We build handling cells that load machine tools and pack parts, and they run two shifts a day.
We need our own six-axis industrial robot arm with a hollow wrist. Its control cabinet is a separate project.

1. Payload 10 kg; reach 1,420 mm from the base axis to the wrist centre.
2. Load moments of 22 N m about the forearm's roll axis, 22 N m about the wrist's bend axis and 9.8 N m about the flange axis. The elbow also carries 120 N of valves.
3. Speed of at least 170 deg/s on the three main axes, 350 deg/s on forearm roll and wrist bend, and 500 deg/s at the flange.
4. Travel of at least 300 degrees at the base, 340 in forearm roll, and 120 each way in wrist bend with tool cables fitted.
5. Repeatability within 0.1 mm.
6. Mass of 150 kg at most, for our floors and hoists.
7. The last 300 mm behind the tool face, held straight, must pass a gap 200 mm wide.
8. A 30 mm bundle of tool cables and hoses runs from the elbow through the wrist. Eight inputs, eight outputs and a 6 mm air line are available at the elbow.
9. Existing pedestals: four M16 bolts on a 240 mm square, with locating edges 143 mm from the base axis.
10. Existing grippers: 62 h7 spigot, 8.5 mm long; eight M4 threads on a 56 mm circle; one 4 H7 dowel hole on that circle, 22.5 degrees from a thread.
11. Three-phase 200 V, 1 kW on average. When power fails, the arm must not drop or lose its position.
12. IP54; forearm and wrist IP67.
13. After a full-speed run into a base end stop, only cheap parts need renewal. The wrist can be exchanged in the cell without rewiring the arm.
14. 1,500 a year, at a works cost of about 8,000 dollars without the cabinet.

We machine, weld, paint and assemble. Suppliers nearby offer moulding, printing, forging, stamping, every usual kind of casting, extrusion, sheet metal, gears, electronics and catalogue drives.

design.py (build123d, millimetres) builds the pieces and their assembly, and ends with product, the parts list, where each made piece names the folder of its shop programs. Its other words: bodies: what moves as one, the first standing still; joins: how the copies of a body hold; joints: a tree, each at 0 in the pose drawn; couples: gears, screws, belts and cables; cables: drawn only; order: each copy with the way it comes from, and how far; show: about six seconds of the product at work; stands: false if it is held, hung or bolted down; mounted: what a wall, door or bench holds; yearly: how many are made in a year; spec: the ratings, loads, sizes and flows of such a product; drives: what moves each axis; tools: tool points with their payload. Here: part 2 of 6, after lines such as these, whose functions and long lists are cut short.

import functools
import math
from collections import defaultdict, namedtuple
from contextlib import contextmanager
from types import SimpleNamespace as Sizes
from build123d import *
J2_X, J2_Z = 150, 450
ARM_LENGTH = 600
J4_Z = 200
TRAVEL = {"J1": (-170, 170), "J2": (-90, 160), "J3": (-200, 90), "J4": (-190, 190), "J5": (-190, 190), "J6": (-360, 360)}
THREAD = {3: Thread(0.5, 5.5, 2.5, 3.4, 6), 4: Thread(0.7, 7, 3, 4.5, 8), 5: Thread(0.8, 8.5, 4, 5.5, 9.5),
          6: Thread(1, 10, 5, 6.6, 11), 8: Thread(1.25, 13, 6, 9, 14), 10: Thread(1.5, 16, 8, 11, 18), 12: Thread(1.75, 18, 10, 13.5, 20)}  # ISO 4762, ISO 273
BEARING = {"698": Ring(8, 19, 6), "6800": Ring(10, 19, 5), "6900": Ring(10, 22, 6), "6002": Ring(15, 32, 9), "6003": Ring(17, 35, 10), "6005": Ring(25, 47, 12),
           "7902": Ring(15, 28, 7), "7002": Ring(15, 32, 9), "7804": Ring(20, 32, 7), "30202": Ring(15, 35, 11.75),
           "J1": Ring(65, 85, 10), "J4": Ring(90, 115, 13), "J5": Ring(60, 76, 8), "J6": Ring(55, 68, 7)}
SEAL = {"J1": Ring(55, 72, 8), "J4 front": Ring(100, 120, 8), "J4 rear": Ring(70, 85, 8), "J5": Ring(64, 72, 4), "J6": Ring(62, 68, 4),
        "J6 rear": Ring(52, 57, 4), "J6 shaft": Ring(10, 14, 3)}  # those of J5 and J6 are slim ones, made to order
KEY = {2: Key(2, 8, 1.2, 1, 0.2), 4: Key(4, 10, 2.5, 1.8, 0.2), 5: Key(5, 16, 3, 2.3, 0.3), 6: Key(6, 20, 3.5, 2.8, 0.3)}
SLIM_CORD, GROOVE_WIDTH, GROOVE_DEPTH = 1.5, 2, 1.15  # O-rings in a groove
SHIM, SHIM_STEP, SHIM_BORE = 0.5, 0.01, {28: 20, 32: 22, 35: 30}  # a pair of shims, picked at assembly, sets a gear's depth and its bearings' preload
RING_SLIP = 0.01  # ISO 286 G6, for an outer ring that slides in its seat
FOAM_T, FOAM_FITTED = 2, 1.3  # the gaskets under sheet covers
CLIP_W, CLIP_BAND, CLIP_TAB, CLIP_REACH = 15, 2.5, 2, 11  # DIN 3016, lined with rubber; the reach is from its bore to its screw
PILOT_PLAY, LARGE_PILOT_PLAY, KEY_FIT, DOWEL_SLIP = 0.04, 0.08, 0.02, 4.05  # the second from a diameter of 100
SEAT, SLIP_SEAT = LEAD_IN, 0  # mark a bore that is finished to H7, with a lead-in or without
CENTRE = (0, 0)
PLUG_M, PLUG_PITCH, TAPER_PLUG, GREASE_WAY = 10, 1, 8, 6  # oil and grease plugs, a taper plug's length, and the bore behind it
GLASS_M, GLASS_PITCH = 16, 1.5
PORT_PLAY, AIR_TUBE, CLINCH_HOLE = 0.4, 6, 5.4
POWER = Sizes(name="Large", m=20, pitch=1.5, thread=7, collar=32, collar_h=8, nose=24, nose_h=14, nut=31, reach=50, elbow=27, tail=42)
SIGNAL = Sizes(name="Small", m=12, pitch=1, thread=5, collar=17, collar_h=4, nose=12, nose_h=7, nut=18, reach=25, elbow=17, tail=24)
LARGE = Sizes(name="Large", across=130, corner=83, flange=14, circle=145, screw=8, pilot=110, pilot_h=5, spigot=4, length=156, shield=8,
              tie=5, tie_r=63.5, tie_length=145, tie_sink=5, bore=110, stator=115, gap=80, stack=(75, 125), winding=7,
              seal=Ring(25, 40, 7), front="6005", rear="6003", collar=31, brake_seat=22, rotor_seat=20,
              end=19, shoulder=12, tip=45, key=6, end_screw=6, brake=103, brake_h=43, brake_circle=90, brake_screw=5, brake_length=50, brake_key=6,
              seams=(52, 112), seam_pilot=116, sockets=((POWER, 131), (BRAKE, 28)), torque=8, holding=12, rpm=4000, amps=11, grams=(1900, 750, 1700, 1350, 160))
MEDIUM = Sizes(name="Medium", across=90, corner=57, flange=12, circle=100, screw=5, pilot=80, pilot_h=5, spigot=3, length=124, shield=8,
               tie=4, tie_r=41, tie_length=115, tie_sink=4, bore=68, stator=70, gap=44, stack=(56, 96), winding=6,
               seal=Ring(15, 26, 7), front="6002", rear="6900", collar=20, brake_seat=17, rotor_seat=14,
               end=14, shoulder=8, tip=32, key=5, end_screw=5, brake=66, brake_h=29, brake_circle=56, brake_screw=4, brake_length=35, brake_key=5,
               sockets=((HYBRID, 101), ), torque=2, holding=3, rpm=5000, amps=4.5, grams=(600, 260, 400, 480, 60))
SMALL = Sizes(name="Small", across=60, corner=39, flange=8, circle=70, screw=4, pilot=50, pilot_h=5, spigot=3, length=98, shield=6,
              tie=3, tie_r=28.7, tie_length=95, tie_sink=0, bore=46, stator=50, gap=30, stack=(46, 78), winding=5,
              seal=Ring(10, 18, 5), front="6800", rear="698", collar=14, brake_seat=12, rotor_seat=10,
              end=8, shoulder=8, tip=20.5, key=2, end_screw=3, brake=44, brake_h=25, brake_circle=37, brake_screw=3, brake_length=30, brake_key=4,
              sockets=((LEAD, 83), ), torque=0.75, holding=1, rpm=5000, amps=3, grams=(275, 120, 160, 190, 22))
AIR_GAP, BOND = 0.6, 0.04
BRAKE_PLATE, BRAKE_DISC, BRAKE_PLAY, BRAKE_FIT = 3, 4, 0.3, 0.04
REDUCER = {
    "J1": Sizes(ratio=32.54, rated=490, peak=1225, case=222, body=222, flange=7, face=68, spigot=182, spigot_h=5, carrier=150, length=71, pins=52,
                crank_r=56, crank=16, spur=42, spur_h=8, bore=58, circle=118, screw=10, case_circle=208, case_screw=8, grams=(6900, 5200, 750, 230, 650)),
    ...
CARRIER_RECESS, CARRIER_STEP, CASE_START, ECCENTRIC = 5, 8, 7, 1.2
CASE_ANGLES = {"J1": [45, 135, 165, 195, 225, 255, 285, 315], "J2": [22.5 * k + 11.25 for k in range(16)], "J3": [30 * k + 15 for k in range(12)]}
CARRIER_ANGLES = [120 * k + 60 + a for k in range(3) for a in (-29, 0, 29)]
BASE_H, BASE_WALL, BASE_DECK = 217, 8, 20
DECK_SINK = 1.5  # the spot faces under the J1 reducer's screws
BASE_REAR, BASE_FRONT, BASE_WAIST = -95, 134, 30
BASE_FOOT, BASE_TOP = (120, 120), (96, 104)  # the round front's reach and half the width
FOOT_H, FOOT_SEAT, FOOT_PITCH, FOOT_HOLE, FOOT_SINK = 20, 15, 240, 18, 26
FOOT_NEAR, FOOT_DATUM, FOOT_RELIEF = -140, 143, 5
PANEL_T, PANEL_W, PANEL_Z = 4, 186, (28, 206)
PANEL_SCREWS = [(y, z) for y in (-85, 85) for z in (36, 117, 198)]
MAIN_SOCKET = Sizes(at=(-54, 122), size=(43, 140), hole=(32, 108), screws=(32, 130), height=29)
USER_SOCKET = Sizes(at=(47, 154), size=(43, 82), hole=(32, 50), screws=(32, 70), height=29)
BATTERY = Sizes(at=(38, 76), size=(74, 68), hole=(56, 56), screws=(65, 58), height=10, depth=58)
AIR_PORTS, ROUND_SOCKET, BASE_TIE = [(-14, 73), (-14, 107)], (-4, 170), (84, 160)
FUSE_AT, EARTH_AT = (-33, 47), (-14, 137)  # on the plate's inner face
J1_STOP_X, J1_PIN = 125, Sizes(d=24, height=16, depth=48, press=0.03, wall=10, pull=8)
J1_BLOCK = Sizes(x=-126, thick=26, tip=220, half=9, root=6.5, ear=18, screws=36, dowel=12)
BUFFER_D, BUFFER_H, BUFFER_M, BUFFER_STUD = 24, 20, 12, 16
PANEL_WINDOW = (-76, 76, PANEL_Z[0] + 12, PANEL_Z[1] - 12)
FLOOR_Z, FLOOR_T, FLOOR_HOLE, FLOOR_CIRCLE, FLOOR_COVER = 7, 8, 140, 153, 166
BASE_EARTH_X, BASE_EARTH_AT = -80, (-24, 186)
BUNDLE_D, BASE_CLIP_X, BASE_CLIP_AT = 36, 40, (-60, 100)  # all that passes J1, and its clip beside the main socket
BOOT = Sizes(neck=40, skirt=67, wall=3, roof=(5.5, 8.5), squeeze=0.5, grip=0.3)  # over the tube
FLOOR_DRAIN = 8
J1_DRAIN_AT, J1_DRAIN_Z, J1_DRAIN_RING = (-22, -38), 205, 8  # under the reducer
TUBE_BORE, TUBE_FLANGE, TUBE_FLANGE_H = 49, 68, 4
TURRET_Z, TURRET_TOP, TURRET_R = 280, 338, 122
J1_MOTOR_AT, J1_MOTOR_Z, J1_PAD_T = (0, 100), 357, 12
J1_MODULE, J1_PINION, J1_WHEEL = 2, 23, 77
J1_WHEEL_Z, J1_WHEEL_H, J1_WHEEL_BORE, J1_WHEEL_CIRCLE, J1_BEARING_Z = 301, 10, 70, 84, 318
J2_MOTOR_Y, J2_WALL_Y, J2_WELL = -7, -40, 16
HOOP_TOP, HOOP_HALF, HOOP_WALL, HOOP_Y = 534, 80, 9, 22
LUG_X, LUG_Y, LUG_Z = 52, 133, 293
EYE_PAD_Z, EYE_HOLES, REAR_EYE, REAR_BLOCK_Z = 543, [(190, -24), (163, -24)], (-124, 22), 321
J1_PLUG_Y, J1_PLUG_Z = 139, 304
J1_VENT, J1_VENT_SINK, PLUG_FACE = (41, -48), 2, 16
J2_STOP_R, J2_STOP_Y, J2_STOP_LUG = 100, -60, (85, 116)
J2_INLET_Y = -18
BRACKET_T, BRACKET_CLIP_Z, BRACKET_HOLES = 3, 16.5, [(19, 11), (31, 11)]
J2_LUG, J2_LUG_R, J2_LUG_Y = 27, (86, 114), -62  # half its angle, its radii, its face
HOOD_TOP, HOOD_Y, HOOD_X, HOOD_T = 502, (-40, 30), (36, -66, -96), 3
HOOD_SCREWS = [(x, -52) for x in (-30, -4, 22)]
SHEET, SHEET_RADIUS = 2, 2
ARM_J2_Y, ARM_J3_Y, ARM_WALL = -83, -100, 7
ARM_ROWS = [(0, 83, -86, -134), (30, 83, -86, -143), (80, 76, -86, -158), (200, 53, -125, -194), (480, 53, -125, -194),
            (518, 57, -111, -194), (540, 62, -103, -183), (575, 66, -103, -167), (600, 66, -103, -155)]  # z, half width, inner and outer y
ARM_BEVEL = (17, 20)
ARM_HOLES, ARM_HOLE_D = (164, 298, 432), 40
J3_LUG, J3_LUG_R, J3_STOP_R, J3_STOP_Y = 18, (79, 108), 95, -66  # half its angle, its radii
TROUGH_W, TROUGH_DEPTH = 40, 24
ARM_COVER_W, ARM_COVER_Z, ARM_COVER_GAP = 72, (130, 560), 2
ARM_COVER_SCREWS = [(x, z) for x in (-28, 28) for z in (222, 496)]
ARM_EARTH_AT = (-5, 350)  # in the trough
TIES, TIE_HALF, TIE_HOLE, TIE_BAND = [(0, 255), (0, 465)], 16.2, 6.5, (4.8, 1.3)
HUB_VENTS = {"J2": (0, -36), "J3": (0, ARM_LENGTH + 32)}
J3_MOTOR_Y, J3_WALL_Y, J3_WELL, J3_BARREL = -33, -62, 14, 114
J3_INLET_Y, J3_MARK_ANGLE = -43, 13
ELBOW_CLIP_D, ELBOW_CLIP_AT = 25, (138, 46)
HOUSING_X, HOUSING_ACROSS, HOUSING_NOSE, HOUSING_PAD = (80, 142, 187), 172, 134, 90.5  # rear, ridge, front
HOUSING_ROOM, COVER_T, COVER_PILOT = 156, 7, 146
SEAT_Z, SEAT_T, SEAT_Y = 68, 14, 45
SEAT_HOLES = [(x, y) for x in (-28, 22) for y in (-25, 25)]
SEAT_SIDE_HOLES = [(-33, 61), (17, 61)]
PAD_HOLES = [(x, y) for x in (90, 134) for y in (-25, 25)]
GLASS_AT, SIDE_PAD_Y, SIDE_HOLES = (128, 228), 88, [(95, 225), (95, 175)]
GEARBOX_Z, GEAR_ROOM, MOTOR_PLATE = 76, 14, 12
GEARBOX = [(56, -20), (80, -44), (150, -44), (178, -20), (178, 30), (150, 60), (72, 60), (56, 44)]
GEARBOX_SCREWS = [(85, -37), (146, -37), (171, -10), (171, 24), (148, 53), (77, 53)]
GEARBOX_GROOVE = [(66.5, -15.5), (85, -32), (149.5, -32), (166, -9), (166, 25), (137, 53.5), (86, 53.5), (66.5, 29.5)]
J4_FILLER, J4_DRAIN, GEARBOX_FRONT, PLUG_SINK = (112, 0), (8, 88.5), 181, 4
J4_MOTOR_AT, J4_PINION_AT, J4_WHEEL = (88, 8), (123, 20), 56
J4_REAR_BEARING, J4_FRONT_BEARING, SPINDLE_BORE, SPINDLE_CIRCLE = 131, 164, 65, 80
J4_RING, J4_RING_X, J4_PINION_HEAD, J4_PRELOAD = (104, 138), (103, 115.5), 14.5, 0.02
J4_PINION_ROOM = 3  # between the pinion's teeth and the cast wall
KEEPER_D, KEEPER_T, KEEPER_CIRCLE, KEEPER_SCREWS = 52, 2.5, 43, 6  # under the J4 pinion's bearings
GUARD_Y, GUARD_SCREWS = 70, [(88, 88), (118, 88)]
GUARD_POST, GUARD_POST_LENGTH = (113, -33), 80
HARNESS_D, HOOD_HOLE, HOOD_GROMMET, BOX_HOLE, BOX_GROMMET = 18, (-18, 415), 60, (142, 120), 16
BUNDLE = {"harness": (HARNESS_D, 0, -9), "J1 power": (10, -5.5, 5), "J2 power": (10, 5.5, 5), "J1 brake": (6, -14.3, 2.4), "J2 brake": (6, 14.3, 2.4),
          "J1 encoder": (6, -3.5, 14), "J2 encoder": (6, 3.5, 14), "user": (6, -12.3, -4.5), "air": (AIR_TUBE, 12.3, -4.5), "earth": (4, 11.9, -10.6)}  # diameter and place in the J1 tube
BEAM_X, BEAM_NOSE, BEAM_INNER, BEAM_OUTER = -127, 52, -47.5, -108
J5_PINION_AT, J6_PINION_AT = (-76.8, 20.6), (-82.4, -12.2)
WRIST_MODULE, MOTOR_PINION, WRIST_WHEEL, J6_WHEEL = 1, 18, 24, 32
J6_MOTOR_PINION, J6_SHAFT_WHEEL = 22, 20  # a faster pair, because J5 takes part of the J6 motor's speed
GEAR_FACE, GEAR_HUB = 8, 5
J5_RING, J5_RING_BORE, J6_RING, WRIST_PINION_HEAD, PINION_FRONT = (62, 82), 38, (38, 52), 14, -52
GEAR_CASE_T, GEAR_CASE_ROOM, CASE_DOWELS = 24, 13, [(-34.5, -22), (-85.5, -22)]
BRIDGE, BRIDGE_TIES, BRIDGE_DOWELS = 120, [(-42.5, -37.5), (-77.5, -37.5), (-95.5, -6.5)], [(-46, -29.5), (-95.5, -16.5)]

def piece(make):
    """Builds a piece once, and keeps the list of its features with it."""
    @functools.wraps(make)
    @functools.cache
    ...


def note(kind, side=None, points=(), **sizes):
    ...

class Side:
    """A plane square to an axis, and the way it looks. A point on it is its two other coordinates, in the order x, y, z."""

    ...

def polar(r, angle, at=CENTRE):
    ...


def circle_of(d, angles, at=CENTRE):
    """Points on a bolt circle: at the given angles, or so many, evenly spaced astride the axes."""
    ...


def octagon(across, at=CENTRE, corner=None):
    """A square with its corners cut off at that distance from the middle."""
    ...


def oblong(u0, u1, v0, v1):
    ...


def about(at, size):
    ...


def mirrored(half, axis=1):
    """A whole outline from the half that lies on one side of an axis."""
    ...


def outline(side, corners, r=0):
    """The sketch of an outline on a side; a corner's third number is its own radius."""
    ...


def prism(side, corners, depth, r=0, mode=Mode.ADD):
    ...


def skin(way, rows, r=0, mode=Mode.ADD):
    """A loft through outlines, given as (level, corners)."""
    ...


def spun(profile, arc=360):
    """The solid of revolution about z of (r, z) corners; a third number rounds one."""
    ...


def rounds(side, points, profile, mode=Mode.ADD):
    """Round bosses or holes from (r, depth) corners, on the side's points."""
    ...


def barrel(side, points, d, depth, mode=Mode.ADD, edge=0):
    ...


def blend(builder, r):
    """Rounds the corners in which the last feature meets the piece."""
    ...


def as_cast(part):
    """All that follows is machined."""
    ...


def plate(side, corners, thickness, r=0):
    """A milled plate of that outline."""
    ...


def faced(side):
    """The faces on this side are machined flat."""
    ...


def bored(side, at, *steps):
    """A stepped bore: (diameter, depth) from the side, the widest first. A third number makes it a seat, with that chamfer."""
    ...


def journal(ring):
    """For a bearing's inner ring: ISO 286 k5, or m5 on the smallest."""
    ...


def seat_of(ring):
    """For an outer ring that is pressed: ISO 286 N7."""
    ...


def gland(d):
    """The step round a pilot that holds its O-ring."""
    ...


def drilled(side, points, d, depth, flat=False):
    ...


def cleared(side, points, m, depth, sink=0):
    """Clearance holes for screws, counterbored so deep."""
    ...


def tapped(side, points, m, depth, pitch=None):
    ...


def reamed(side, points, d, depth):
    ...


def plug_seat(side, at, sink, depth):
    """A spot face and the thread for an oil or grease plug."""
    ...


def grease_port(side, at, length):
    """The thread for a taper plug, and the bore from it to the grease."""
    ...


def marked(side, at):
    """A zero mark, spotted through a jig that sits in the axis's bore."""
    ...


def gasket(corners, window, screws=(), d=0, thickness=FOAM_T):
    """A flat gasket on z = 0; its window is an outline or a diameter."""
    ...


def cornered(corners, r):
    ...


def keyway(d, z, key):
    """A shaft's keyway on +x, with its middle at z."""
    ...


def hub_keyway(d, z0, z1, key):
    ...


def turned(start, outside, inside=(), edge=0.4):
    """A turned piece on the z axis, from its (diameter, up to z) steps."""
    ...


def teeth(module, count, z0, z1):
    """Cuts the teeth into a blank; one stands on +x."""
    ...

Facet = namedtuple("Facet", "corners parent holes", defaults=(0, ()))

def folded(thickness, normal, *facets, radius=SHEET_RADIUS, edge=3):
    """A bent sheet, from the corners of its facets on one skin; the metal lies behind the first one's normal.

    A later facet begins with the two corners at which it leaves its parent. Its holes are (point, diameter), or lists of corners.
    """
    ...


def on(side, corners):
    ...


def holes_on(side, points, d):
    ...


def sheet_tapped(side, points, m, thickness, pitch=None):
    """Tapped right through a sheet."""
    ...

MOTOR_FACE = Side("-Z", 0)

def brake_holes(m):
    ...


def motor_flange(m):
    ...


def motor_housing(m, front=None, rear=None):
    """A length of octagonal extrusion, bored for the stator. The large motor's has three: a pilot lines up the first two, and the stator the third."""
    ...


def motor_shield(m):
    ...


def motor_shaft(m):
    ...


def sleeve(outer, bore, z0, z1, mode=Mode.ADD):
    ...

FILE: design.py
@functools.cache
def stator_stack(name):
    m, slots = MOTORS[name], 12
    with BuildPart() as stack:
        sleeve(m.stator - BOND, m.gap, *m.stack)
        for k in range(slots):
            add(stator_slot(m).rotate(Axis.Z, 360 * (k + 0.5) / slots), mode=Mode.SUBTRACT)
        barrel(Side("+Z", m.stack[1]), [(brake_lead_r(m), 0)], 2, m.stack[1] - m.stack[0], Mode.SUBTRACT)
    return stack.part


def brake_lead_r(m):
    return m.bore / 2 - 1.8


def stator_slot(m):
    near, far = m.gap / 2 + 1.5, m.stator / 2 - 0.22 * (m.stator - m.gap) / 2 - 1
    return extrude(outline(Side("+Z", m.stack[0]), mirrored([(near, 0.11 * near), (far, 0.15 * far)])), m.stack[1] - m.stack[0], dir=(0, 0, 1), mode=Mode.PRIVATE).solid()


@functools.cache
def stator_winding(name):
    m, slots = MOTORS[name], 12
    (z0, z1), near, far = m.stack, m.gap / 2 + 1, m.bore / 2 - 3
    with BuildPart() as winding:
        add([stator_slot(m).rotate(Axis.Z, 360 * (k + 0.5) / slots) for k in range(slots)])
        for z, way in ((z0, -1), (z1, 1)):
            add(spun([(near, z), (far, z), (far, z + way * m.winding, 1.5), (near, z + way * m.winding, 1.5)]))
    return winding.part


@functools.cache
def magnet_rotor(name):
    m = MOTORS[name]
    with BuildPart() as rotor:
        sleeve(m.gap - 2 * AIR_GAP, m.rotor_seat, *m.stack)
        with Locations((0, 0, sum(m.stack) / 2)), PolarLocations(m.gap / 2 - AIR_GAP, 8, 22.5):
            Box(m.gap / 10, m.gap / 25, m.stack[1] - m.stack[0], mode=Mode.SUBTRACT)  # the gaps between its eight magnets
    return rotor.part


@functools.cache
def brake_body(name):
    m = MOTORS[name]
    coil = BRAKE_PLATE + BRAKE_DISC + 2 * BRAKE_PLAY
    with BuildPart() as body:
        sleeve(m.brake, m.collar + 2, 0, BRAKE_PLATE)
        sleeve(m.brake, m.brake_seat + 9, coil, m.brake_h)
        barrel(Side("+Z", coil), brake_holes(m), THREAD[m.brake_screw].clear + 2, coil)
        barrel(Side("+Z", m.brake_h), brake_holes(m), THREAD[m.brake_screw].clear, m.brake_h, Mode.SUBTRACT)
    return body.part


@functools.cache
def brake_disc(name):
    m, low = MOTORS[name], BRAKE_PLATE + BRAKE_PLAY
    key = KEY[m.brake_key]
    with BuildPart() as disc:
        sleeve(m.brake_circle - THREAD[m.brake_screw].clear - 3, m.brake_seat + 2, low, low + BRAKE_DISC)
        sleeve(m.brake_seat + 8, m.brake_seat - BRAKE_FIT, low, low + key.length + 3)
        hub_keyway(m.brake_seat, low, low + key.length + 3, key)
    return disc.part


MOTORS = {m.name: m for m in (LARGE, MEDIUM, SMALL)}
SPRUNG = [m.rear for m in MOTORS.values()] + ["6800"]  # the bearings that a wave spring preloads


@piece
def make_large_motor_flange():
    return motor_flange(LARGE)


@piece
def make_large_brake_housing():
    return motor_housing(LARGE, rear=LARGE.seams[0])


@piece
def make_large_motor_housing():
    return motor_housing(LARGE, *LARGE.seams)


@piece
def make_large_rear_housing():
    return motor_housing(LARGE, LARGE.seams[1])


@piece
def make_large_motor_shield():
    return motor_shield(LARGE)


@piece
def make_large_motor_shaft():
    return motor_shaft(LARGE)


@piece
def make_medium_motor_flange():
    return motor_flange(MEDIUM)


@piece
def make_medium_motor_housing():
    return motor_housing(MEDIUM)


@piece
def make_medium_motor_shield():
    return motor_shield(MEDIUM)


@piece
def make_medium_motor_shaft():
    return motor_shaft(MEDIUM)


@piece
def make_small_motor_flange():
    return motor_flange(SMALL)


@piece
def make_small_motor_housing():
    return motor_housing(SMALL)


@piece
def make_small_motor_shield():
    return motor_shield(SMALL)


@piece
def make_small_motor_shaft():
    return motor_shaft(SMALL)


# ================================================================ spur gears
def keyed_gear(module, count, bore, key, hub_d, hub=GEAR_HUB, face=GEAR_FACE):
    """Its hub stands on the shaft's shoulder at z = 0."""
    with BuildPart() as gear:
        turned(0, [(hub_d, hub), (module * (count + 2), hub + face)], [(bore, hub + face)], edge=0.3)
        hub_keyway(bore, 0, hub + face, key)
        teeth(module, count, hub, hub + face)
    return gear.part


@piece
def make_motor_pinion():
    return keyed_gear(WRIST_MODULE, MOTOR_PINION, SMALL.end, KEY[2], 13)


@piece
def make_wrist_gear():
    return keyed_gear(WRIST_MODULE, WRIST_WHEEL, SMALL.end, KEY[2], 13)


@piece
def make_j6_gear():
    return keyed_gear(WRIST_MODULE, J6_WHEEL, SMALL.end, KEY[2], 13)


@piece
def make_j6_motor_pinion():
    return keyed_gear(WRIST_MODULE, J6_MOTOR_PINION, SMALL.end, KEY[2], 13)


@piece
def make_j6_shaft_gear():
    return keyed_gear(WRIST_MODULE, J6_SHAFT_WHEEL, SMALL.end, KEY[2], 13)


@piece
def make_j4_gear():
    return keyed_gear(WRIST_MODULE, J4_WHEEL, 12, KEY[4], 19)


J1_PINION_LENGTH = J1_MOTOR_Z - LARGE.shoulder - J1_WHEEL_Z + 1


@piece
def make_j1_pinion():
    return keyed_gear(J1_MODULE, J1_PINION, LARGE.end, KEY[LARGE.key], 32, J1_PINION_LENGTH - J1_WHEEL_H - 2, J1_WHEEL_H + 2)


@piece
def make_j1_centre_gear():
    with BuildPart() as gear:
        turned(0, [(J1_MODULE * (J1_WHEEL + 2), J1_WHEEL_H)], [(J1_WHEEL_BORE, J1_WHEEL_H)], edge=0.5)
        cleared(Side("+Z", J1_WHEEL_H), circle_of(J1_WHEEL_CIRCLE, 6), 5, J1_WHEEL_H)
        teeth(J1_MODULE, J1_WHEEL, 0, J1_WHEEL_H)
    return gear.part


GEAR_LENGTH = GEAR_HUB + GEAR_FACE
DRIVE_SHAFT_SPAN = BRIDGE + GEAR_CASE_T + MOTOR_PLATE - GEAR_LENGTH - GEAR_HUB


@piece
def make_j6_drive_shaft():
    """Passes under the J5 motor; z = 0 is its rear shoulder."""
    end = GEAR_LENGTH - 0.5
    with BuildPart() as shaft:
        turned(-end, [(SMALL.end, 0), (journal(BEARING["6800"]), DRIVE_SHAFT_SPAN), (SMALL.end, DRIVE_SHAFT_SPAN + end)], edge=0.3)
        for side, z in ((Side("-Z", -end), -end / 2), (Side("+Z", DRIVE_SHAFT_SPAN + end), DRIVE_SHAFT_SPAN + end / 2)):
            tapped(side, [CENTRE], 3, 8.4)
            keyway(SMALL.end, z, KEY[2])
    return shaft.part


# ================================================================ base
BASE_DECK_TOP = Side("+Z", BASE_H)
BASE_BACK = Side("-X", BASE_REAR)
PANEL = BASE_BACK.down(-FOAM_FITTED - PANEL_T)
PANEL_INSIDE = PANEL.back(PANEL_T)
BASE_FLOOR, FLOOR_SCREWS = Side("-Z", FLOOR_Z), circle_of(FLOOR_CIRCLE, 8)
BASE_EARTH = Side("-X", BASE_EARTH_X)
BASE_CLIP = Side("-X", BASE_CLIP_X)
BASE_BRACKET = BASE_CLIP.place((BASE_CLIP_AT[0] - BUNDLE_D / 2 - CLIP_BAND, BASE_CLIP_AT[1] + BUNDLE_D / 2 + CLIP_REACH), towards=(0, 1))
BASE_LEFT, BASE_RIGHT = (Side(sign + "Y", way * (BASE_FOOT[1] + (BASE_TOP[1] - BASE_FOOT[1]) * J1_DRAIN_Z / BASE_H + 0.3)) for sign, way in (("+", 1), ("-", -1)))
J1_DRAIN = (J1_DRAIN_AT[0], J1_DRAIN_Z)
FOOT_HOLES = about(CENTRE, (FOOT_PITCH, FOOT_PITCH))


def carrier_holes(joint, side, at=CENTRE, depth=0):
    """Where a reducer's carrier screws pass, as points on the side that it stands on."""
    places = [side.place(at, depth) * Pos(*p) for p in circle_of(REDUCER[joint].circle, CARRIER_ANGLES)]
    return [tuple(c for k, c in enumerate(p.position) if k != side.axis) for p in places]


def bracket_holes(place, side):
    """Where a clip bracket's screws go in, as points on the side that it stands on."""
    return [tuple(c for k, c in enumerate((place * Pos(*at)).position) if k != side.axis) for at in BRACKET_HOLES]


def carrier_pilot(joint):
    return REDUCER[joint].carrier - CARRIER_STEP


def carrier_seat(joint):
    return gland(carrier_pilot(joint)), (carrier_pilot(joint), CARRIER_RECESS, SEAT)


def base_plan(z, inset=0):
    """The base's outline at a height: flat behind, half an ellipse in front."""
    reach, half = (low + (high - low) * z / BASE_H - inset for low, high in zip(BASE_FOOT, BASE_TOP))
    rear = BASE_REAR + 2 + inset
    with BuildSketch(Plane.XY.offset(z), mode=Mode.PRIVATE) as plan:
        with BuildLine():
            FilletPolyline((BASE_WAIST, half), (rear, half), (rear, -half), (BASE_WAIST, -half), radius=14 - inset)
            EllipticalCenterArc((BASE_WAIST, 0), reach, half, start_angle=-90, arc_size=180)
        make_face()
    return plan.sketch


def base_body(z0, z1, inset=0):
    with BuildPart(mode=Mode.PRIVATE) as body:
        loft([base_plan(z0, inset), base_plan(z1, inset)], ruled=True)
        split(bisect_by=Plane.YZ.offset(BASE_FRONT - inset), keep=Keep.BOTTOM)
    return body.part

@piece
def make_base():
    near, far, waist = FOOT_NEAR, FOOT_DATUM, 128
    sole = mirrored([(near + 6, 110), (-100, waist), (100, waist), (far - 6, 110)])
    with BuildPart() as base:
        add(base_body(FOOT_RELIEF, BASE_H - 1))
        fillet(base.faces().sort_by(Axis.Z)[-1].edges(), 5)
        prism(Side("+Z", FOOT_RELIEF + 7), sole, 7.5, r=10)
        blend(base, 2.5)
        for x, y in FOOT_HOLES:
            edge_x, edge_y = (far if c > 0 else -near for c in (x, y))
            foot = [(edge_x - 14, edge_y), (74, edge_y), (58, 112), (100, 62), (edge_x, 74), (edge_x, edge_y - 14)]
            prism(Side("+Z", FOOT_H), [(math.copysign(u, x), math.copysign(v, y)) for u, v in foot], FOOT_H, r=10)
        barrel(BASE_DECK_TOP, [CENTRE], 178, 6)
        boss = lambda reach: mirrored([(96, 48), (reach, 14)])  # holds the J1 stop's pin, and leads its blow into the deck
        reach = J1_STOP_X + J1_PIN.d / 2 + J1_PIN.wall
        skin("+Z", [(140, boss(J1_STOP_X + 3)), (BASE_H - J1_PIN.depth - 2, boss(reach)), (BASE_H, boss(reach))], r=8)
        prism(BASE_BACK, oblong(-PANEL_W / 2, PANEL_W / 2, *PANEL_Z), 16, r=6)
        blend(base, 1.5)
        add(base_body(-1, BASE_H - BASE_DECK, BASE_WALL), mode=Mode.SUBTRACT)
        for y in (-85, 85):
            prism(BASE_BACK, oblong(y - 8, y + 8, *PANEL_Z), 16, r=6)
        prism(BASE_BACK.down(-1), oblong(*PANEL_WINDOW), 20, r=8, mode=Mode.SUBTRACT)
        add(base_body(FLOOR_Z, FLOOR_Z + FLOOR_T, BASE_WALL / 2))
        barrel(BASE_FLOOR, [CENTRE], FLOOR_HOLE, FLOOR_T, Mode.SUBTRACT)
        ceiling, (y, z) = BASE_H - BASE_DECK + 5, BASE_EARTH_AT
        prism(BASE_EARTH, oblong(y - 8, y + 9, z - 9, ceiling), 14, r=4)
        y, z = bracket_holes(BASE_BRACKET, BASE_CLIP)[0]
        prism(BASE_CLIP, [(y + 9, z - 9), (-104, z - 9), (-98, ceiling), (y + 9, ceiling)], 14, r=4)  # a rib for the harness's clip
        prism(Side("+Z", ceiling), oblong(2 * J1_STOP_X - reach - 1, J1_STOP_X + 4, -24, 24), J1_PIN.depth - 6, r=8)  # the boss's inner half
        as_cast(base.part)
        faced(Side("-Z", 0))
        faced(BASE_DECK_TOP)
        for way in ("+X", "+Y"):
            faced(Side(way, FOOT_DATUM))  # the feet's edges that locate the arm on its pedestal
        drilled(Side("+Z", FOOT_H), FOOT_HOLES, FOOT_SINK, FOOT_H - FOOT_SEAT, flat=True)
        drilled(Side("-Z", 0), FOOT_HOLES, FOOT_HOLE, FOOT_SEAT + 1)
        bored(BASE_DECK_TOP, CENTRE, *carrier_seat("J1"), (TUBE_FLANGE + 0.2, CARRIER_RECESS + TUBE_FLANGE_H), (TUBE_BORE + 3, BASE_DECK))
        cleared(BASE_DECK_TOP.down(CARRIER_RECESS), carrier_holes("J1", BASE_DECK_TOP), 10, BASE_DECK - CARRIER_RECESS)
        drilled(BASE_DECK_TOP.back(BASE_DECK), carrier_holes("J1", BASE_DECK_TOP), THREAD[10].sink, DECK_SINK, flat=True)
        bored(BASE_DECK_TOP, (J1_STOP_X, 0), (J1_PIN.d, J1_PIN.depth, SEAT))
        drilled(BASE_DECK_TOP.down(CARRIER_RECESS), [J1_DRAIN_AT], J1_DRAIN_RING + 2 * SLIM_CORD, GROOVE_DEPTH, flat=True)
        drilled(BASE_DECK_TOP.down(CARRIER_RECESS), [J1_DRAIN_AT], GREASE_WAY, BASE_H - CARRIER_RECESS - J1_DRAIN_Z + 3)
        grease_port(BASE_RIGHT, J1_DRAIN, J1_DRAIN_AT[1] - BASE_RIGHT.level)
        tapped(BASE_FLOOR, FLOOR_SCREWS, 4, FLOOR_T + 1.4)
        tapped(BASE_CLIP, bracket_holes(BASE_BRACKET, BASE_CLIP), 5, 9)
        tapped(BASE_EARTH, [BASE_EARTH_AT], 4, 9)  # masked when the base is painted
        marked(BASE_LEFT, (0, J1_DRAIN_Z))
        tapped(BASE_BACK, PANEL_SCREWS, 5, 10)
    return base.part


def screws_of(fitting):
    return about(fitting.at, fitting.screws)


def tie_screws(at):
    return [(at[0], at[1] + step) for step in (-6, 6)]


@piece
def make_connector_plate():
    fittings = (MAIN_SOCKET, USER_SOCKET, BATTERY)
    with BuildPart() as panel:
        folded(PANEL_T, PANEL.normal, Facet(on(PANEL, oblong(-PANEL_W / 2, PANEL_W / 2, *PANEL_Z)),
                                            holes=[*holes_on(PANEL, PANEL_SCREWS, THREAD[5].clear), *(on(PANEL, about(f.at, f.hole)) for f in fittings),
                                                   *holes_on(PANEL, AIR_PORTS, SIGNAL.m + PORT_PLAY), *holes_on(PANEL, [ROUND_SOCKET], POWER.m + PORT_PLAY)]))
        sheet_tapped(PANEL, [p for f in fittings for p in screws_of(f)] + tie_screws(BASE_TIE) + [FUSE_AT, EARTH_AT], 4, PANEL_T)
    return panel.part


@piece
def make_panel_gasket():
    """Under the connector plate"""
    return gasket(cornered(oblong(-PANEL_W / 2, PANEL_W / 2, *PANEL_Z), 6), cornered(oblong(*PANEL_WINDOW), 8), PANEL_SCREWS, THREAD[5].clear)


@piece
def make_floor_cover():
    """Closes the base from below, once the J1 reducer is screwed on"""
    face = BASE_FLOOR.down(-FOAM_FITTED - SHEET)
    with BuildPart() as cover:
        folded(SHEET, face.normal, Facet(on(face, octagon(FLOOR_COVER)), holes=[*holes_on(face, FLOOR_SCREWS, THREAD[4].clear), *holes_on(face, [CENTRE], FLOOR_DRAIN)]))
    return cover.part


@piece
def make_floor_gasket():
    """Under the floor cover"""
    return gasket(cornered(octagon(FLOOR_COVER), 3), FLOOR_HOLE, FLOOR_SCREWS, THREAD[4].clear)


@piece
def make_clip_bracket():
    """Carries a harness clip on its upright, at x = 0"""
    wall, foot, (near, far) = Side("+Y", 0), Side("+Z", BRACKET_T), (BRACKET_HOLES[0][0] - 6, BRACKET_HOLES[1][0] + 6)
    with BuildPart() as bracket:
        folded(BRACKET_T, wall.normal, Facet(on(wall, [(-7, 9), (-7, 24), (far, 24), (far, BRACKET_T), (near, BRACKET_T), (near, 9)])),
               Facet(on(foot, [(near, 0), (far, 0), (far, 18), (near, 18)]), holes=holes_on(foot, BRACKET_HOLES, THREAD[5].clear)), radius=BRACKET_T, edge=2)
        sheet_tapped(wall, [(0, BRACKET_CLIP_Z)], 5, BRACKET_T)
    return bracket.part


@piece
def make_tie_bracket():
    """Stands beside a socket, for the user's cable to be tied to."""
    t, half, heel, knee = SHEET, 11, -10, 60
    with BuildPart() as bracket:
        folded(t, (0, 0, 1),
               Facet([(heel, -half, t), (6, -half, t), (6, half, t), (heel, half, t)], holes=holes_on(Side("+Z", t), tie_screws(CENTRE), THREAD[4].clear)),
               Facet([(heel, -6, t), (heel, 6, t), (heel, 6, knee), (heel, -6, knee)]),
               Facet([(heel, -6, knee), (heel, 6, knee), (heel + 9, 6, knee + 11), (heel + 9, -6, knee + 11)], 1))
    return bracket.part


@piece
def make_cable_tube():
    """Takes the harness through J1; its flange is clamped under the reducer's carrier"""
    with BuildPart() as tube:
        top = TURRET_TOP + 4 - (BASE_H - CARRIER_RECESS)
        turned(-TUBE_FLANGE_H, [(TUBE_FLANGE, 0), (SEAL["J1"].bore, top)], [(TUBE_BORE, top)], edge=1)
    return tube.part


def boot_body():
    b = BOOT
    top = BRACKET_CLIP_Z + CLIP_W / 2 + 1
    return spun([(0, 0), (b.skirt / 2, 0), (b.skirt / 2 - 0.5, b.roof[1] + b.squeeze, 3), (b.neck / 2, b.roof[1] + b.squeeze), (b.neck / 2, top, 1), (0, top)])


@piece
def make_cable_boot():
    """Closes the J1 tube, and turns with the turret: its skirt stands on the back of the tube's seal, and the clip draws its neck tight on the cables.

    These are drawn through it before their contacts go into the main socket
    """
    b = BOOT
    with BuildPart() as boot:
        add(boot_body())
        add(spun([(0, 0), (b.skirt / 2 - b.wall, 0), (b.skirt / 2 - b.wall - 0.5, b.roof[0] + b.squeeze, 1), (0, b.roof[0] + b.squeeze)]), mode=Mode.SUBTRACT)
        for d, *at in BUNDLE.values():
            barrel(MOTOR_FACE, [at], d - b.grip, 2 * CLIP_W, Mode.SUBTRACT)
        as_cast(boot.part)
    return boot.part


@piece
def make_j1_stop_pin():
    """Of quenched and tempered bar. It stays elastic, at 620 MPa, under the 40 kN that bend the stop block."""
    p = J1_PIN
    with BuildPart() as stop:
        turned(-p.depth, [(p.d + p.press, p.height)], edge=0.8)
        tapped(Side("+Z", p.height), [CENTRE], p.pull, 10)
    return stop.part


@piece
def make_j1_stop_block():
    """Screwed and dowelled under the turret; its tongue meets the pin on the base just past each end of J1.

    The tongue is what gives: the 500 J of the loaded arm at full reach and speed bend it by 30 degrees, in 7 degrees of J1, and it takes 800 J before it slips. It is then renewed.
    """
    b, top = J1_BLOCK, Side("+Z", TURRET_Z)
    under, reach = TURRET_Z - b.ear, b.screws + 11
    with BuildPart() as stop:
        plate(Side("-X", b.x - b.thick / 2), mirrored([(b.half, b.tip, 2), (b.half, under, b.root), (reach, under, 2), (reach, TURRET_Z, 1)], 0), b.thick)
        cleared(top, J1_BLOCK_SCREWS, 10, b.ear)
        reamed(top, [(b.x, 0)], b.dowel + DOWEL_SLIP - 4, 11)
    return stop.part


# ================================================================ turret
TURRET_FOOT = Side("-Z", TURRET_Z)
TURRET_DECK = Side("+Z", TURRET_TOP)
J1_PAD = Side("+Z", J1_MOTOR_Z)
J1_BLOCK_SCREWS = [(J1_BLOCK.x, way * J1_BLOCK.screws) for way in (-1, 1)]
TURRET_BRACKET = Pos(BOOT.neck / 2 + CLIP_REACH, -BOOT.neck / 2 - CLIP_BAND, TURRET_TOP)
HOOP_FRONT, J2_INLET = Side("+X", J2_X + HOOP_HALF), (J2_INLET_Y, J2_Z)
REAR_EYE_SEAT = Side("+Z", REAR_BLOCK_Z - 2)
J2_PAD = Side("+Y", J2_MOTOR_Y)
J2_WALL = Side("-Y", J2_WALL_Y)
J2_AT = (J2_X, J2_Z)
J1_CASE_SEAT = Side("+Z", TURRET_Z + 22)
J1_CASE_HOLES = circle_of(REDUCER["J1"].case_circle, CASE_ANGLES["J1"])
J2_STOP_FACE = Side("-Y", J2_STOP_Y)
J2_STOP_CLEAR = J2_LUG + math.degrees(math.asin(BUFFER_D / 2 / J2_STOP_R)) + 1.5
J2_STOP_ANGLES = [(90 - end - math.copysign(J2_STOP_CLEAR, end)) % 360 for end in TRAVEL["J2"]]
J2_STOPS = [polar(J2_STOP_R, angle, J2_AT) for angle in J2_STOP_ANGLES]


def motor_pilot(motor):
    return gland(motor.pilot), (motor.pilot, motor.pilot_h + 0.5, SEAT)


def motor_seat(side, at, motor, *steps, thread=None):
    """The pilot bore, the O-ring's step and the four tapped holes that take a motor."""
    bored(side, at, *motor_pilot(motor), *steps)
    tapped(side, circle_of(motor.circle, 4, at), motor.screw, thread or 2 * motor.screw)


def hoop_outline(inset=0, floor=TURRET_Z + 6):
    front, rear, top, cut = J2_X + HOOP_HALF - inset, J2_X - HOOP_HALF + inset, HOOP_TOP - inset, 20 - inset / 2
    return [(rear, floor), (158 - inset / 2, floor), (front, 389 + inset / 3), (front, top - cut), (front - cut, top), (rear + cut, top), (rear, top - cut)]


@piece
def make_turret():
    j1, j2, ring = REDUCER["J1"], REDUCER["J2"], BEARING["J1"]
    with BuildPart() as turret:
        # the hoop round the J2 motor, deeper towards its root
        skin("+Y", [(J2_WALL_Y + 2, hoop_outline(3, TURRET_Z + 9)), (J2_WALL_Y + 5, hoop_outline()), (80, hoop_outline())], r=9)
        prism(Side("-X", 0), [(HOOP_Y, 560), (HOOP_Y, 440), (72, 300), (72, 270), (100, 270), (100, 560)], 260, mode=Mode.SUBTRACT)
        blend(turret, 4)
        prism(Side("-Y", J2_MOTOR_Y - 2), hoop_outline(HOOP_WALL, TURRET_Z + 17), 120, r=6, mode=Mode.SUBTRACT)
        prism(Side("-X", 60), oblong(HOOP_Y, 100, TURRET_Z + 17, 450), 22, mode=Mode.SUBTRACT)
        prism(J2_PAD, octagon(LARGE.across + 2, J2_AT, LARGE.corner + 1), 4, r=4)
        blend(turret, 1.5)
        barrel(J2_WALL, [J2_AT], j2.body - 2, 4)
        blend(turret, 1.5)
        prism(Side("+Z", EYE_PAD_Z), oblong(148, 205, J2_WALL_Y + 2, -10), 14, r=6)
        blend(turret, 4)
        # the disc over the J1 reducer
        add(spun([(0, TURRET_Z), (TURRET_R, TURRET_Z), (TURRET_R, 296, 6), (108, 322, 10), (84, 326, 8), (76, TURRET_TOP), (0, TURRET_TOP)]))
        prism(J1_PAD, octagon(LARGE.across + 2, J1_MOTOR_AT, LARGE.corner + 1), J1_PAD_T, r=5)
        skin("+Z", [(316, octagon(72, J1_MOTOR_AT)), (J1_MOTOR_Z - J1_PAD_T, octagon(112, J1_MOTOR_AT))], r=10)
        rounds(Side("+Z", 324), [J1_MOTOR_AT], [(0, 0), (37, 0), (37, 41, 4), (0, 41)])
        barrel(J1_PAD, [CENTRE], SEAL["J1"].outer + 6, J1_MOTOR_Z - TURRET_TOP, Mode.SUBTRACT)
        barrel(Side("+Y", J1_PLUG_Y), [(0, J1_PLUG_Z)], 22, 14)
        blend(turret, 4)
        for x in (-LUG_X, LUG_X):
            for way in ("+Y", "-Y"):
                prism(Side(way, LUG_Y if way == "+Y" else -LUG_Y), about((x, LUG_Z + 2), (26, 22)), 36, r=4)
                blend(turret, 3)
        prism(Side("+Y", LUG_Y - 4), about((0, LUG_Z - 1), (2 * LUG_X, 14)), 26)  # the web between the two on the left
        prism(Side("+Z", REAR_BLOCK_Z), oblong(-141, -88, -70, 48), REAR_BLOCK_Z - TURRET_Z - 3, r=10)
        blend(turret, 1.5)
        prism(TURRET_FOOT, oblong(-140, -108, -47, 47), 4, r=9)  # the seat of the J1 stop
        (near, far), (first, last) = J2_STOP_LUG, J2_STOP_ANGLES  # one lug carries both J2 stops, and takes their blows along its length
        middle = (first + last) / 2
        prism(J2_STOP_FACE, [polar(r, angle, J2_AT) for r, angle in ((near, first - 9), (far, first - 9), (far + 4, middle), (far, last + 9), (near, last + 9), (near, middle))], 32, r=10)
        blend(turret, 2.5)
        as_cast(turret.part)
        for side in (TURRET_FOOT, J1_PAD, J2_PAD, J2_WALL, J2_STOP_FACE, Side("+Z", EYE_PAD_Z), Side("+Y", LUG_Y), Side("-Y", -LUG_Y), Side("+Y", J1_PLUG_Y)):
            faced(side)
        bored(TURRET_FOOT, CENTRE, gland(j1.spigot), (j1.spigot, j1.spigot_h + 1, SEAT), (166, 35), (110, J1_BEARING_Z - TURRET_Z), (ring.outer + PILOT_PLAY, J1_BEARING_Z + ring.width - TURRET_Z, SEAT))
        bored(TURRET_DECK, CENTRE, (SEAL["J1"].outer, TURRET_TOP - J1_BEARING_Z - ring.width, SEAT))
        motor_seat(J1_PAD, J1_MOTOR_AT, LARGE, (54, 67), thread=J1_PAD_T + 2.5)
        cleared(TURRET_FOOT, J1_CASE_HOLES, j1.case_screw, 44)
        drilled(J1_CASE_SEAT.down(-26), J1_CASE_HOLES, THREAD[j1.case_screw].sink, 26, flat=True)
        motor_seat(J2_PAD, J2_AT, LARGE, (LARGE.pilot - 2, J2_WELL), (40, 31))
        bored(J2_WALL, J2_AT, *carrier_seat("J2"))
        cleared(J2_WALL.down(CARRIER_RECESS), carrier_holes("J2", J2_WALL, J2_AT), j2.screw, 14)
        tapped(J2_STOP_FACE, J2_STOPS, BUFFER_M, BUFFER_STUD + 3)
        grease_port(HOOP_FRONT, J2_INLET, HOOP_HALF - LARGE.pilot / 2 + 2)
        tapped(Side("+Z", EYE_PAD_Z), EYE_HOLES, 10, 20)
        drilled(REAR_EYE_SEAT.down(-3), [REAR_EYE], 27, 3, flat=True)
        tapped(REAR_EYE_SEAT, [REAR_EYE], 10, 20)
        tapped(TURRET_FOOT, J1_BLOCK_SCREWS, 10, 20)
        reamed(TURRET_FOOT, [(J1_BLOCK.x, 0)], J1_BLOCK.dowel, 14)
        for side in (Side("+Y", LUG_Y), Side("-Y", -LUG_Y)):
            tapped(side, [(-LUG_X, LUG_Z), (LUG_X, LUG_Z)], 10, 15)
        tapped(Side("+Y", J1_PLUG_Y), [(0, J1_PLUG_Z)], PLUG_M, 14, PLUG_PITCH)
        plug_seat(TURRET_DECK, J1_VENT, J1_VENT_SINK, 24)
        tapped(TURRET_DECK, HOOD_SCREWS + bracket_holes(TURRET_BRACKET, TURRET_DECK), 5, 8.3)
        marked(Side("+Z", EYE_PAD_Z), (J2_X + 3, -33))
    return turret.part


@piece
def make_turret_hood():
    """Shields the harness where it leaves the J1 tube."""
    (right, left), (front, ridge, rear), top, low = HOOD_Y, HOOD_X, HOOD_TOP, TURRET_TOP + HOOD_T
    wall = Side("-Y", right)
    slope = lambda z: ridge + (rear - ridge) * (top - z) / (top - 361)
    with BuildPart() as hood:
        folded(HOOD_T, wall.normal,
               Facet(on(wall, [(front, low), (front, top), (ridge, top), (rear, 361), (-50, low)]), holes=holes_on(wall, [HOOD_HOLE], HOOD_GROMMET)),
               Facet([(front, right, top), (ridge + 6, right, top), (ridge + 6, left, top), (front, left, top)]),
               Facet([(slope(top - 6), right, top - 6), (slope(368), right, 368), (slope(368), left, 368), (slope(top - 6), left, top - 6)]),
               Facet([(32, right, low), (-40, right, low), (-40, right - 20, low), (32, right - 20, low)], holes=holes_on(Side("+Z", low), HOOD_SCREWS, THREAD[5].clear)), radius=HOOD_T)
    return hood.part


# ================================================================ lower arm
ARM_J2 = Side("+Y", ARM_J2_Y)
ARM_J3 = Side("+Y", ARM_J3_Y)
ARM_BACK = Side("-Y", ARM_ROWS[3][3] - ARM_COVER_GAP)
LUG_FACE = Side("+Y", J2_LUG_Y)
J3_STOP_FACE, J3_STOP_AT = Side("+Y", J3_STOP_Y), (0, ARM_LENGTH - J3_STOP_R)
TROUGH_FLOOR, TROUGH_DRAINS = Side("+Y", -150), [(0, z) for z in ARM_HOLES]
ARM_EARTH = Side("-Y", ARM_ROWS[3][3] + TROUGH_DEPTH - 1)
ARM_HUBS = {"J2": (ARM_J2, CENTRE, ARM_ROWS[0]), "J3": (ARM_J3, (0, ARM_LENGTH), ARM_ROWS[-1])}


def arm_row(z):
    """Half width, inner and outer y of the arm at z."""
    low, high = next((a, b) for a, b in zip(ARM_ROWS, ARM_ROWS[1:]) if z <= b[0])
    return [u + (v - u) * (z - low[0]) / (high[0] - low[0]) for u, v in zip(low[1:], high[1:])]


def arm_half(half, inner, outer):
    return [(half, inner, 8), (half, outer + ARM_BEVEL[1], 14), (half - ARM_BEVEL[0], outer, 10)]


def arm_room(z, depth):
    half, inner, outer = arm_row(z)
    half, inner, outer = half - ARM_WALL, inner - ARM_WALL, outer + ARM_WALL
    floor = outer + depth
    return mirrored([(half, inner), (half, outer + 16), (TROUGH_W / 2 + ARM_WALL + 8, outer + 8), (TROUGH_W / 2 + ARM_WALL - 4, floor)], 0)


def arm_trough(z, depth):
    outer = arm_row(z)[2]
    return mirrored([(TROUGH_W / 2 + 2, outer - 12), (TROUGH_W / 2 - 3, outer + depth, 8)], 0)


def arm_hollow():
    """It keeps clear of the trough, and of the hubs with their screws."""
    rows = (46, 11), (80, 11), (140, TROUGH_DEPTH), (200, TROUGH_DEPTH), (480, TROUGH_DEPTH), (518, TROUGH_DEPTH), (540, 22), (560, 14)
    with BuildPart(mode=Mode.PRIVATE) as hollow:
        skin("+Z", [(z, arm_room(z, depth)) for z, depth in rows], r=3)
        for joint, (side, at, (_, half, *_)) in ARM_HUBS.items():
            r = REDUCER[joint].spigot / 2 - 1 + ARM_WALL
            rounds(side, [at], [(0, 0), (half + 1, 0), (half + 1, 22, 4), (r, 26, 4), (r, 120), (0, 120)], Mode.SUBTRACT)
    return hollow.part


@piece
def make_lower_arm():
    with BuildPart() as arm:
        skin("+Z", [(z, mirrored(arm_half(*row), 0)) for z, *row in ARM_ROWS])
        for (z, half, inner, outer), way in ((ARM_ROWS[0], 1), (ARM_ROWS[-1], -1)):
            add(Solid.revolve(outline(Side("+Z", z), [(0, inner), *arm_half(half, inner, outer), (0, outer)]), 180, Axis((0, 0, z), (0, way, 0))))
        for side, at, (_, half, *_) in ARM_HUBS.values():
            barrel(side, [at], 2 * half - 1, 14)
        near, far = J2_LUG_R  # the lug that meets the J2 stops
        add(Solid.revolve(outline(Side("+X", 0), [(J2_LUG_Y, near, 3), (J2_LUG_Y, far - 4, 5), (-104, far + 8), (-104, near)]), 2 * J2_LUG, Axis.Y).rotate(Axis.Y, -J2_LUG))
        blend(arm, 2.5)
        barrel(ARM_BACK, ARM_COVER_SCREWS, 14, 16)
        blend(arm, 2.5)
        near, far = J3_LUG_R  # the lug that carries the J3 stop
        lug = Solid.revolve(outline(Side("+X", 0), [(J3_STOP_Y, -near, 2), (J3_STOP_Y, -far, 1), (-128, -far - 6), (-128, -near)]), 2 * J3_LUG, Axis.Y)
        add(lug.rotate(Axis.Y, -J3_LUG).translate((0, 0, ARM_LENGTH)))
        add(arm_hollow(), mode=Mode.SUBTRACT)
        skin("+Z", [(z, arm_trough(z, depth)) for z, depth in ((84, 1), (140, TROUGH_DEPTH), (200, TROUGH_DEPTH), (518, TROUGH_DEPTH), (545, 20), (580, 1))], mode=Mode.SUBTRACT)
        barrel(ARM_EARTH, [ARM_EARTH_AT], 12, 4)
        for z in ARM_HOLES:
            barrel(Side("+Y", arm_row(z)[1] + 9), [(0, z)], ARM_HOLE_D, 26, Mode.SUBTRACT)
            blend(arm, 2.5)
        for joint, (side, at, (_, half, _, outer)) in ARM_HUBS.items():
            r, deep = REDUCER[joint].spigot / 2 - 3, side.level - outer - 10
            rounds(side, [at], [(0, -1), (r, -1), (r, deep - 9, 6), (r - 9, deep, 6), (0, deep)], Mode.SUBTRACT)
        as_cast(arm.part)
        faced(ARM_BACK)
        faced(LUG_FACE)
        faced(J3_STOP_FACE)
        tapped(J3_STOP_FACE, [J3_STOP_AT], BUFFER_M, BUFFER_STUD + 3)
        marked(LUG_FACE, (3, J2_STOP_R))
        marked(J3_STOP_FACE, polar(J3_LUG_R[0] + 5, -90 - J3_MARK_ANGLE, (0, ARM_LENGTH)))
        tapped(ARM_BACK, ARM_COVER_SCREWS, 5, 10)
        tapped(ARM_EARTH, [ARM_EARTH_AT], 4, ARM_WALL + 2.4)  # masked when the arm is painted
        drilled(TROUGH_FLOOR, TROUGH_DRAINS, THREAD[6].clear, 24)
        for joint, (side, at, (*_, outer)) in ARM_HUBS.items():
            unit = REDUCER[joint]
            faced(side)
            bored(side, at, gland(unit.spigot), (unit.spigot, unit.spigot_h + 1, SEAT), (unit.spigot - 1, unit.length + unit.spur_h + 3 - unit.face))  # the last clears the spur gears
            tapped(side, circle_of(unit.case_circle, CASE_ANGLES[joint], at), unit.case_screw, 2.4 * unit.case_screw)
            bored(Side("-Y", outer - 6), at, (23, 8))
            tapped(Side("-Y", outer + 2), [at], GLASS_M, 12, GLASS_PITCH)  # the grease plug, through which the input gear is bolted
            bored(Side("-Y", outer - 6), HUB_VENTS[joint], (PLUG_FACE + 2, 8))
            tapped(Side("-Y", outer + 2), [HUB_VENTS[joint]], PLUG_M, 11, PLUG_PITCH)
    return arm.part

@piece
def make_arm_cover():
    """Keeps the harness in the arm's trough. It is earthed by its four screws, whose toothed washers bite into masked spots"""
    half, back = ARM_COVER_W / 2, ARM_BACK.down(-SHEET)
    knees = ARM_ROWS[3][0], ARM_ROWS[5][0]
    across = lambda y, z: [(-half, y, z), (half, y, z)]
    ends = [across(arm_row(z)[2] - 13, z)[::-1] for z in ARM_COVER_Z]
    with BuildPart() as cover:
        folded(SHEET, back.normal,
               Facet(on(back, oblong(-half, half, *knees)), holes=[*holes_on(back, ARM_COVER_SCREWS, THREAD[5].clear), *holes_on(back, TIES, TIE_HOLE)]),
               *(Facet(across(back.level, knee) + end) for knee, end in zip(knees, ends)))
    return cover.part


# ================================================================ elbow
J3_PAD = Side("+Y", J3_MOTOR_Y)
J3_WALL = Side("-Y", J3_WALL_Y)
J4_AT = (0, J4_Z)
HOUSING_BACK = Side("-X", HOUSING_X[0])
HOUSING_FRONT = Side("+X", HOUSING_X[2])
LEAD_CLAMP_FACE = HOUSING_BACK.down(-COVER_T - SHEET)
GEARBOX_FACE = Side("-Z", GEARBOX_Z)
BOX_RIM = SIDE_PAD_Y + SHEET + FOAM_FITTED
J4_PAD = GEARBOX_FACE.down(-MOTOR_PLATE)
SIDE_PAD = Side("+Y", SIDE_PAD_Y)
GUARD_PAD = Side("+Y", GUARD_Y - SHEET)
GUARD_TAB = Side("+Z", J4_PAD.level - GUARD_POST_LENGTH)
COVER_SCREWS = circle_of(169, 8, J4_AT) + circle_of(161, 4, J4_AT)
GEARBOX_DOWELS = [(100, -37), (61, 23)]
GUSSET, J3_REAR = J3_WALL.down(1), Side("-X", -J3_BARREL / 2)
ELBOW_BRACKET = GUSSET.place((ELBOW_CLIP_AT[0] - ELBOW_CLIP_D / 2 - CLIP_REACH, ELBOW_CLIP_AT[1] + ELBOW_CLIP_D / 2 + CLIP_BAND), towards=(-1, 0))
GEARBOX_WAY = outline(GEARBOX_FACE, GEARBOX_GROOVE, 10).outer_wire()
HOUSING_TOP = Side("+Z", J4_Z + HOUSING_PAD)
WRIST_SPAN = PINION_FRONT - BEAM_X - GEAR_ROOM
PINIONS = {"J4": Sizes(at=J4_PINION_AT, bearing="30202", collar=20.5, span=30, tip=62, head=J4_PINION_HEAD, teeth=27, end=12, key=4, screw=4),
           "J5": Sizes(at=J5_PINION_AT, bearing="7002", collar=18.5, span=WRIST_SPAN, tip=89, head=WRIST_PINION_HEAD, teeth=15, end=SMALL.end, key=2, screw=3),
           "J6": Sizes(at=J6_PINION_AT, bearing="7902", collar=18.5, span=WRIST_SPAN, tip=98.5, head=WRIST_PINION_HEAD, teeth=18, end=SMALL.end, key=2, screw=3)}
J4_SHOULDER = SHIM_BORE[BEARING[PINIONS["J4"].bearing].outer]  # ISO 355 30202: what bears on the outer rings clears the rollers' cage


def keeper_holes(at):
    return circle_of(KEEPER_CIRCLE, KEEPER_SCREWS, at)


@piece
def make_large_keeper():
    """Holds the J4 pinion's bearings in their bore, against the thrust of its teeth"""
    with BuildPart() as lid:
        with BuildSketch() as flat:
            Circle(KEEPER_D / 2)
            Circle(J4_SHOULDER / 2, mode=Mode.SUBTRACT)
            with Locations(*keeper_holes(CENTRE)):
                Circle(THREAD[3].clear / 2, mode=Mode.SUBTRACT)
        extrude(amount=KEEPER_T)
    note("sheet", thickness=KEEPER_T, radius=0, normal=Vector(0, 0, 1), faces=[Pos(0, 0, KEEPER_T) * flat.sketch.face()], folds=[])
    return lid.part


@piece
def make_elbow():
    rear, ridge, front = HOUSING_X
    j3, ring, seal, p = REDUCER["J3"], BEARING["J4"], SEAL["J4 front"], PINIONS["J4"]
    box_plan = [(46, J3_WALL_Y), (156, J3_WALL_Y), (GEARBOX_FRONT, -30), (GEARBOX_FRONT, 32), (152, 63), (70, 63), (46, 40)]
    neck_plan = [(84, -34), (98, -48), (146, -48), (164, -28), (164, 28), (146, 48), (98, 48), (84, 34)]
    with BuildPart() as elbow:
        skin("+X", [(rear, octagon(HOUSING_ACROSS, J4_AT)), (ridge, octagon(HOUSING_ACROSS, J4_AT)), (front, octagon(HOUSING_NOSE, J4_AT))], r=8)
        prism(HOUSING_TOP, oblong(rear + 2, ridge, -36, 36), 14, r=4)
        prism(SIDE_PAD, oblong(rear + 4, 106, J4_Z - 34, J4_Z + 34), 10, r=4)
        blend(elbow, 1.5)
        barrel(SIDE_PAD, [GLASS_AT], 34, 20)
        # the neck, and the box of the J4 spur pair under it
        prism(Side("+Z", 128), neck_plan, 34, r=8)
        prism(Side("+Z", 98), box_plan, 19, r=8)
        blend(elbow, 4)
        prism(GEARBOX_FACE, GEARBOX, 4, r=8)
        blend(elbow, 2.5)
        barrel(GUARD_PAD, GUARD_SCREWS, 14, 12)
        blend(elbow, 4)
        # the J3 wall with its gusset, and the seat for the user's equipment
        prism(GUSSET, [(-42, 0), (44, -36), (152, 82), (46, 82), (40, SEAT_Z - 4), (-42, SEAT_Z - 4)], 9)
        barrel(J3_WALL, [CENTRE], J3_BARREL, J3_MOTOR_Y - J3_WALL_Y - 2)
        prism(J3_PAD, octagon(MEDIUM.across + 2, corner=MEDIUM.corner + 1), 18, r=4)
        prism(Side("+Y", SEAT_Y - 3), [(-42, SEAT_Z - SEAT_T, 4), (51, SEAT_Z - SEAT_T, 4), (51, 82, 0), (88, 92, 0), (88, 112, 0), (62, 102, 12), (36, SEAT_Z - 2, 14), (-42, SEAT_Z - 2, 4)], SEAT_Y - 4 - J3_WALL_Y)
        barrel(Side("+Z", SEAT_Z), SEAT_HOLES, 20, 8)
        blend(elbow, 1.5)
        for x, z in SEAT_SIDE_HOLES:
            prism(Side("+Y", SEAT_Y), about((x, z - 1), (17, 15)), 14, r=4)
        # the oil room
        rounds(HOUSING_BACK, [J4_AT], [(0, -1), (COVER_PILOT / 2 - 2.5, -1), (COVER_PILOT / 2 - 2.5, 8), (HOUSING_ROOM / 2, 16, 4), (HOUSING_ROOM / 2, J4_REAR_BEARING - rear, 6), (0, J4_REAR_BEARING - rear)], Mode.SUBTRACT)
        prism(GEARBOX_FACE.down(-1), [(70, -14), (86, -29), (148, -29), (163, -8), (163, 24), (140, 46), (84, 46), (70, 28)], GEAR_ROOM - 1, r=8, mode=Mode.SUBTRACT)
        prism(GEARBOX_FACE.down(8), oblong(96, 128, -30, -6), 48, r=8, mode=Mode.SUBTRACT)
        barrel(GEARBOX_FACE.down(GEAR_ROOM + p.tip - p.teeth), [p.at], p.head + 2 * J4_PINION_ROOM, p.teeth, Mode.SUBTRACT)
        as_cast(elbow.part)
        for side in (HOUSING_BACK, HOUSING_FRONT, GEARBOX_FACE, J3_PAD, J3_WALL, SIDE_PAD, GUARD_PAD, Side("+Y", SEAT_Y), Side("+Z", SEAT_Z), HOUSING_TOP):
            faced(side)
        bored(HOUSING_BACK, J4_AT, gland(COVER_PILOT), (COVER_PILOT, 12, SEAT))
        bored(Side("-X", J4_REAR_BEARING), J4_AT, (seat_of(ring), ring.width, SEAT))
        bored(HOUSING_FRONT, J4_AT, (seal.outer, front - J4_FRONT_BEARING - ring.width, SEAT), (seat_of(ring), front - J4_FRONT_BEARING, SEAT), (ring.outer - 7, front - J4_REAR_BEARING - ring.width))
        tapped(HOUSING_BACK, COVER_SCREWS, 5, 10)
        bored(GEARBOX_FACE, p.at, (J4_WHEEL + 4, GEAR_ROOM - SHIM), (BEARING[p.bearing].outer + RING_SLIP, GEAR_ROOM + p.span + SHIM, SEAT), (J4_SHOULDER, GEAR_ROOM + 42))
        bored(GEARBOX_FACE, J4_MOTOR_AT, (MOTOR_PINION * WRIST_MODULE + 8, GEAR_ROOM))  # clears the motor's pinion and its screw, however the core strays
        tapped(GEARBOX_FACE.down(GEAR_ROOM - SHIM), keeper_holes(p.at), 3, 8)
        tapped(GEARBOX_FACE, GEARBOX_SCREWS, 4, 10)
        reamed(GEARBOX_FACE, GEARBOX_DOWELS, 4, 7)
        motor_seat(J3_PAD, CENTRE, MEDIUM, (MEDIUM.pilot - 2, J3_WELL), (30, 27))
        bored(J3_WALL, CENTRE, *carrier_seat("J3"))
        cleared(J3_WALL.down(CARRIER_RECESS), carrier_holes("J3", J3_WALL), j3.screw, 12)
        tapped(SIDE_PAD, [GLASS_AT], GLASS_M, 22, GLASS_PITCH)
        tapped(SIDE_PAD, SIDE_HOLES, 6, 9.5)
        tapped(GUARD_PAD, GUARD_SCREWS, 5, 10)
        tapped(Side("+Y", SEAT_Y), SEAT_SIDE_HOLES, 6, 9)
        tapped(Side("+Z", SEAT_Z), SEAT_HOLES, 8, SEAT_T + 2.5)
        tapped(HOUSING_TOP, PAD_HOLES, 6, 9)
        plug_seat(HOUSING_TOP, J4_FILLER, PLUG_SINK, 11)
        plug_seat(Side("+X", GEARBOX_FRONT), J4_DRAIN, PLUG_SINK, 16)
        grease_port(J3_REAR, (J3_INLET_Y, 0), (J3_BARREL - MEDIUM.pilot) / 2 + 2)
        tapped(GUSSET, bracket_holes(ELBOW_BRACKET, GUSSET), 5, 10.6)
        marked(Side("-Z", -J3_BARREL / 2, Rot(0, J3_MARK_ANGLE, 0)), (0, J3_WALL_Y + 5))
        marked(HOUSING_FRONT, (0, J4_Z + (HOUSING_NOSE + seal.outer) / 4))
    return elbow.part
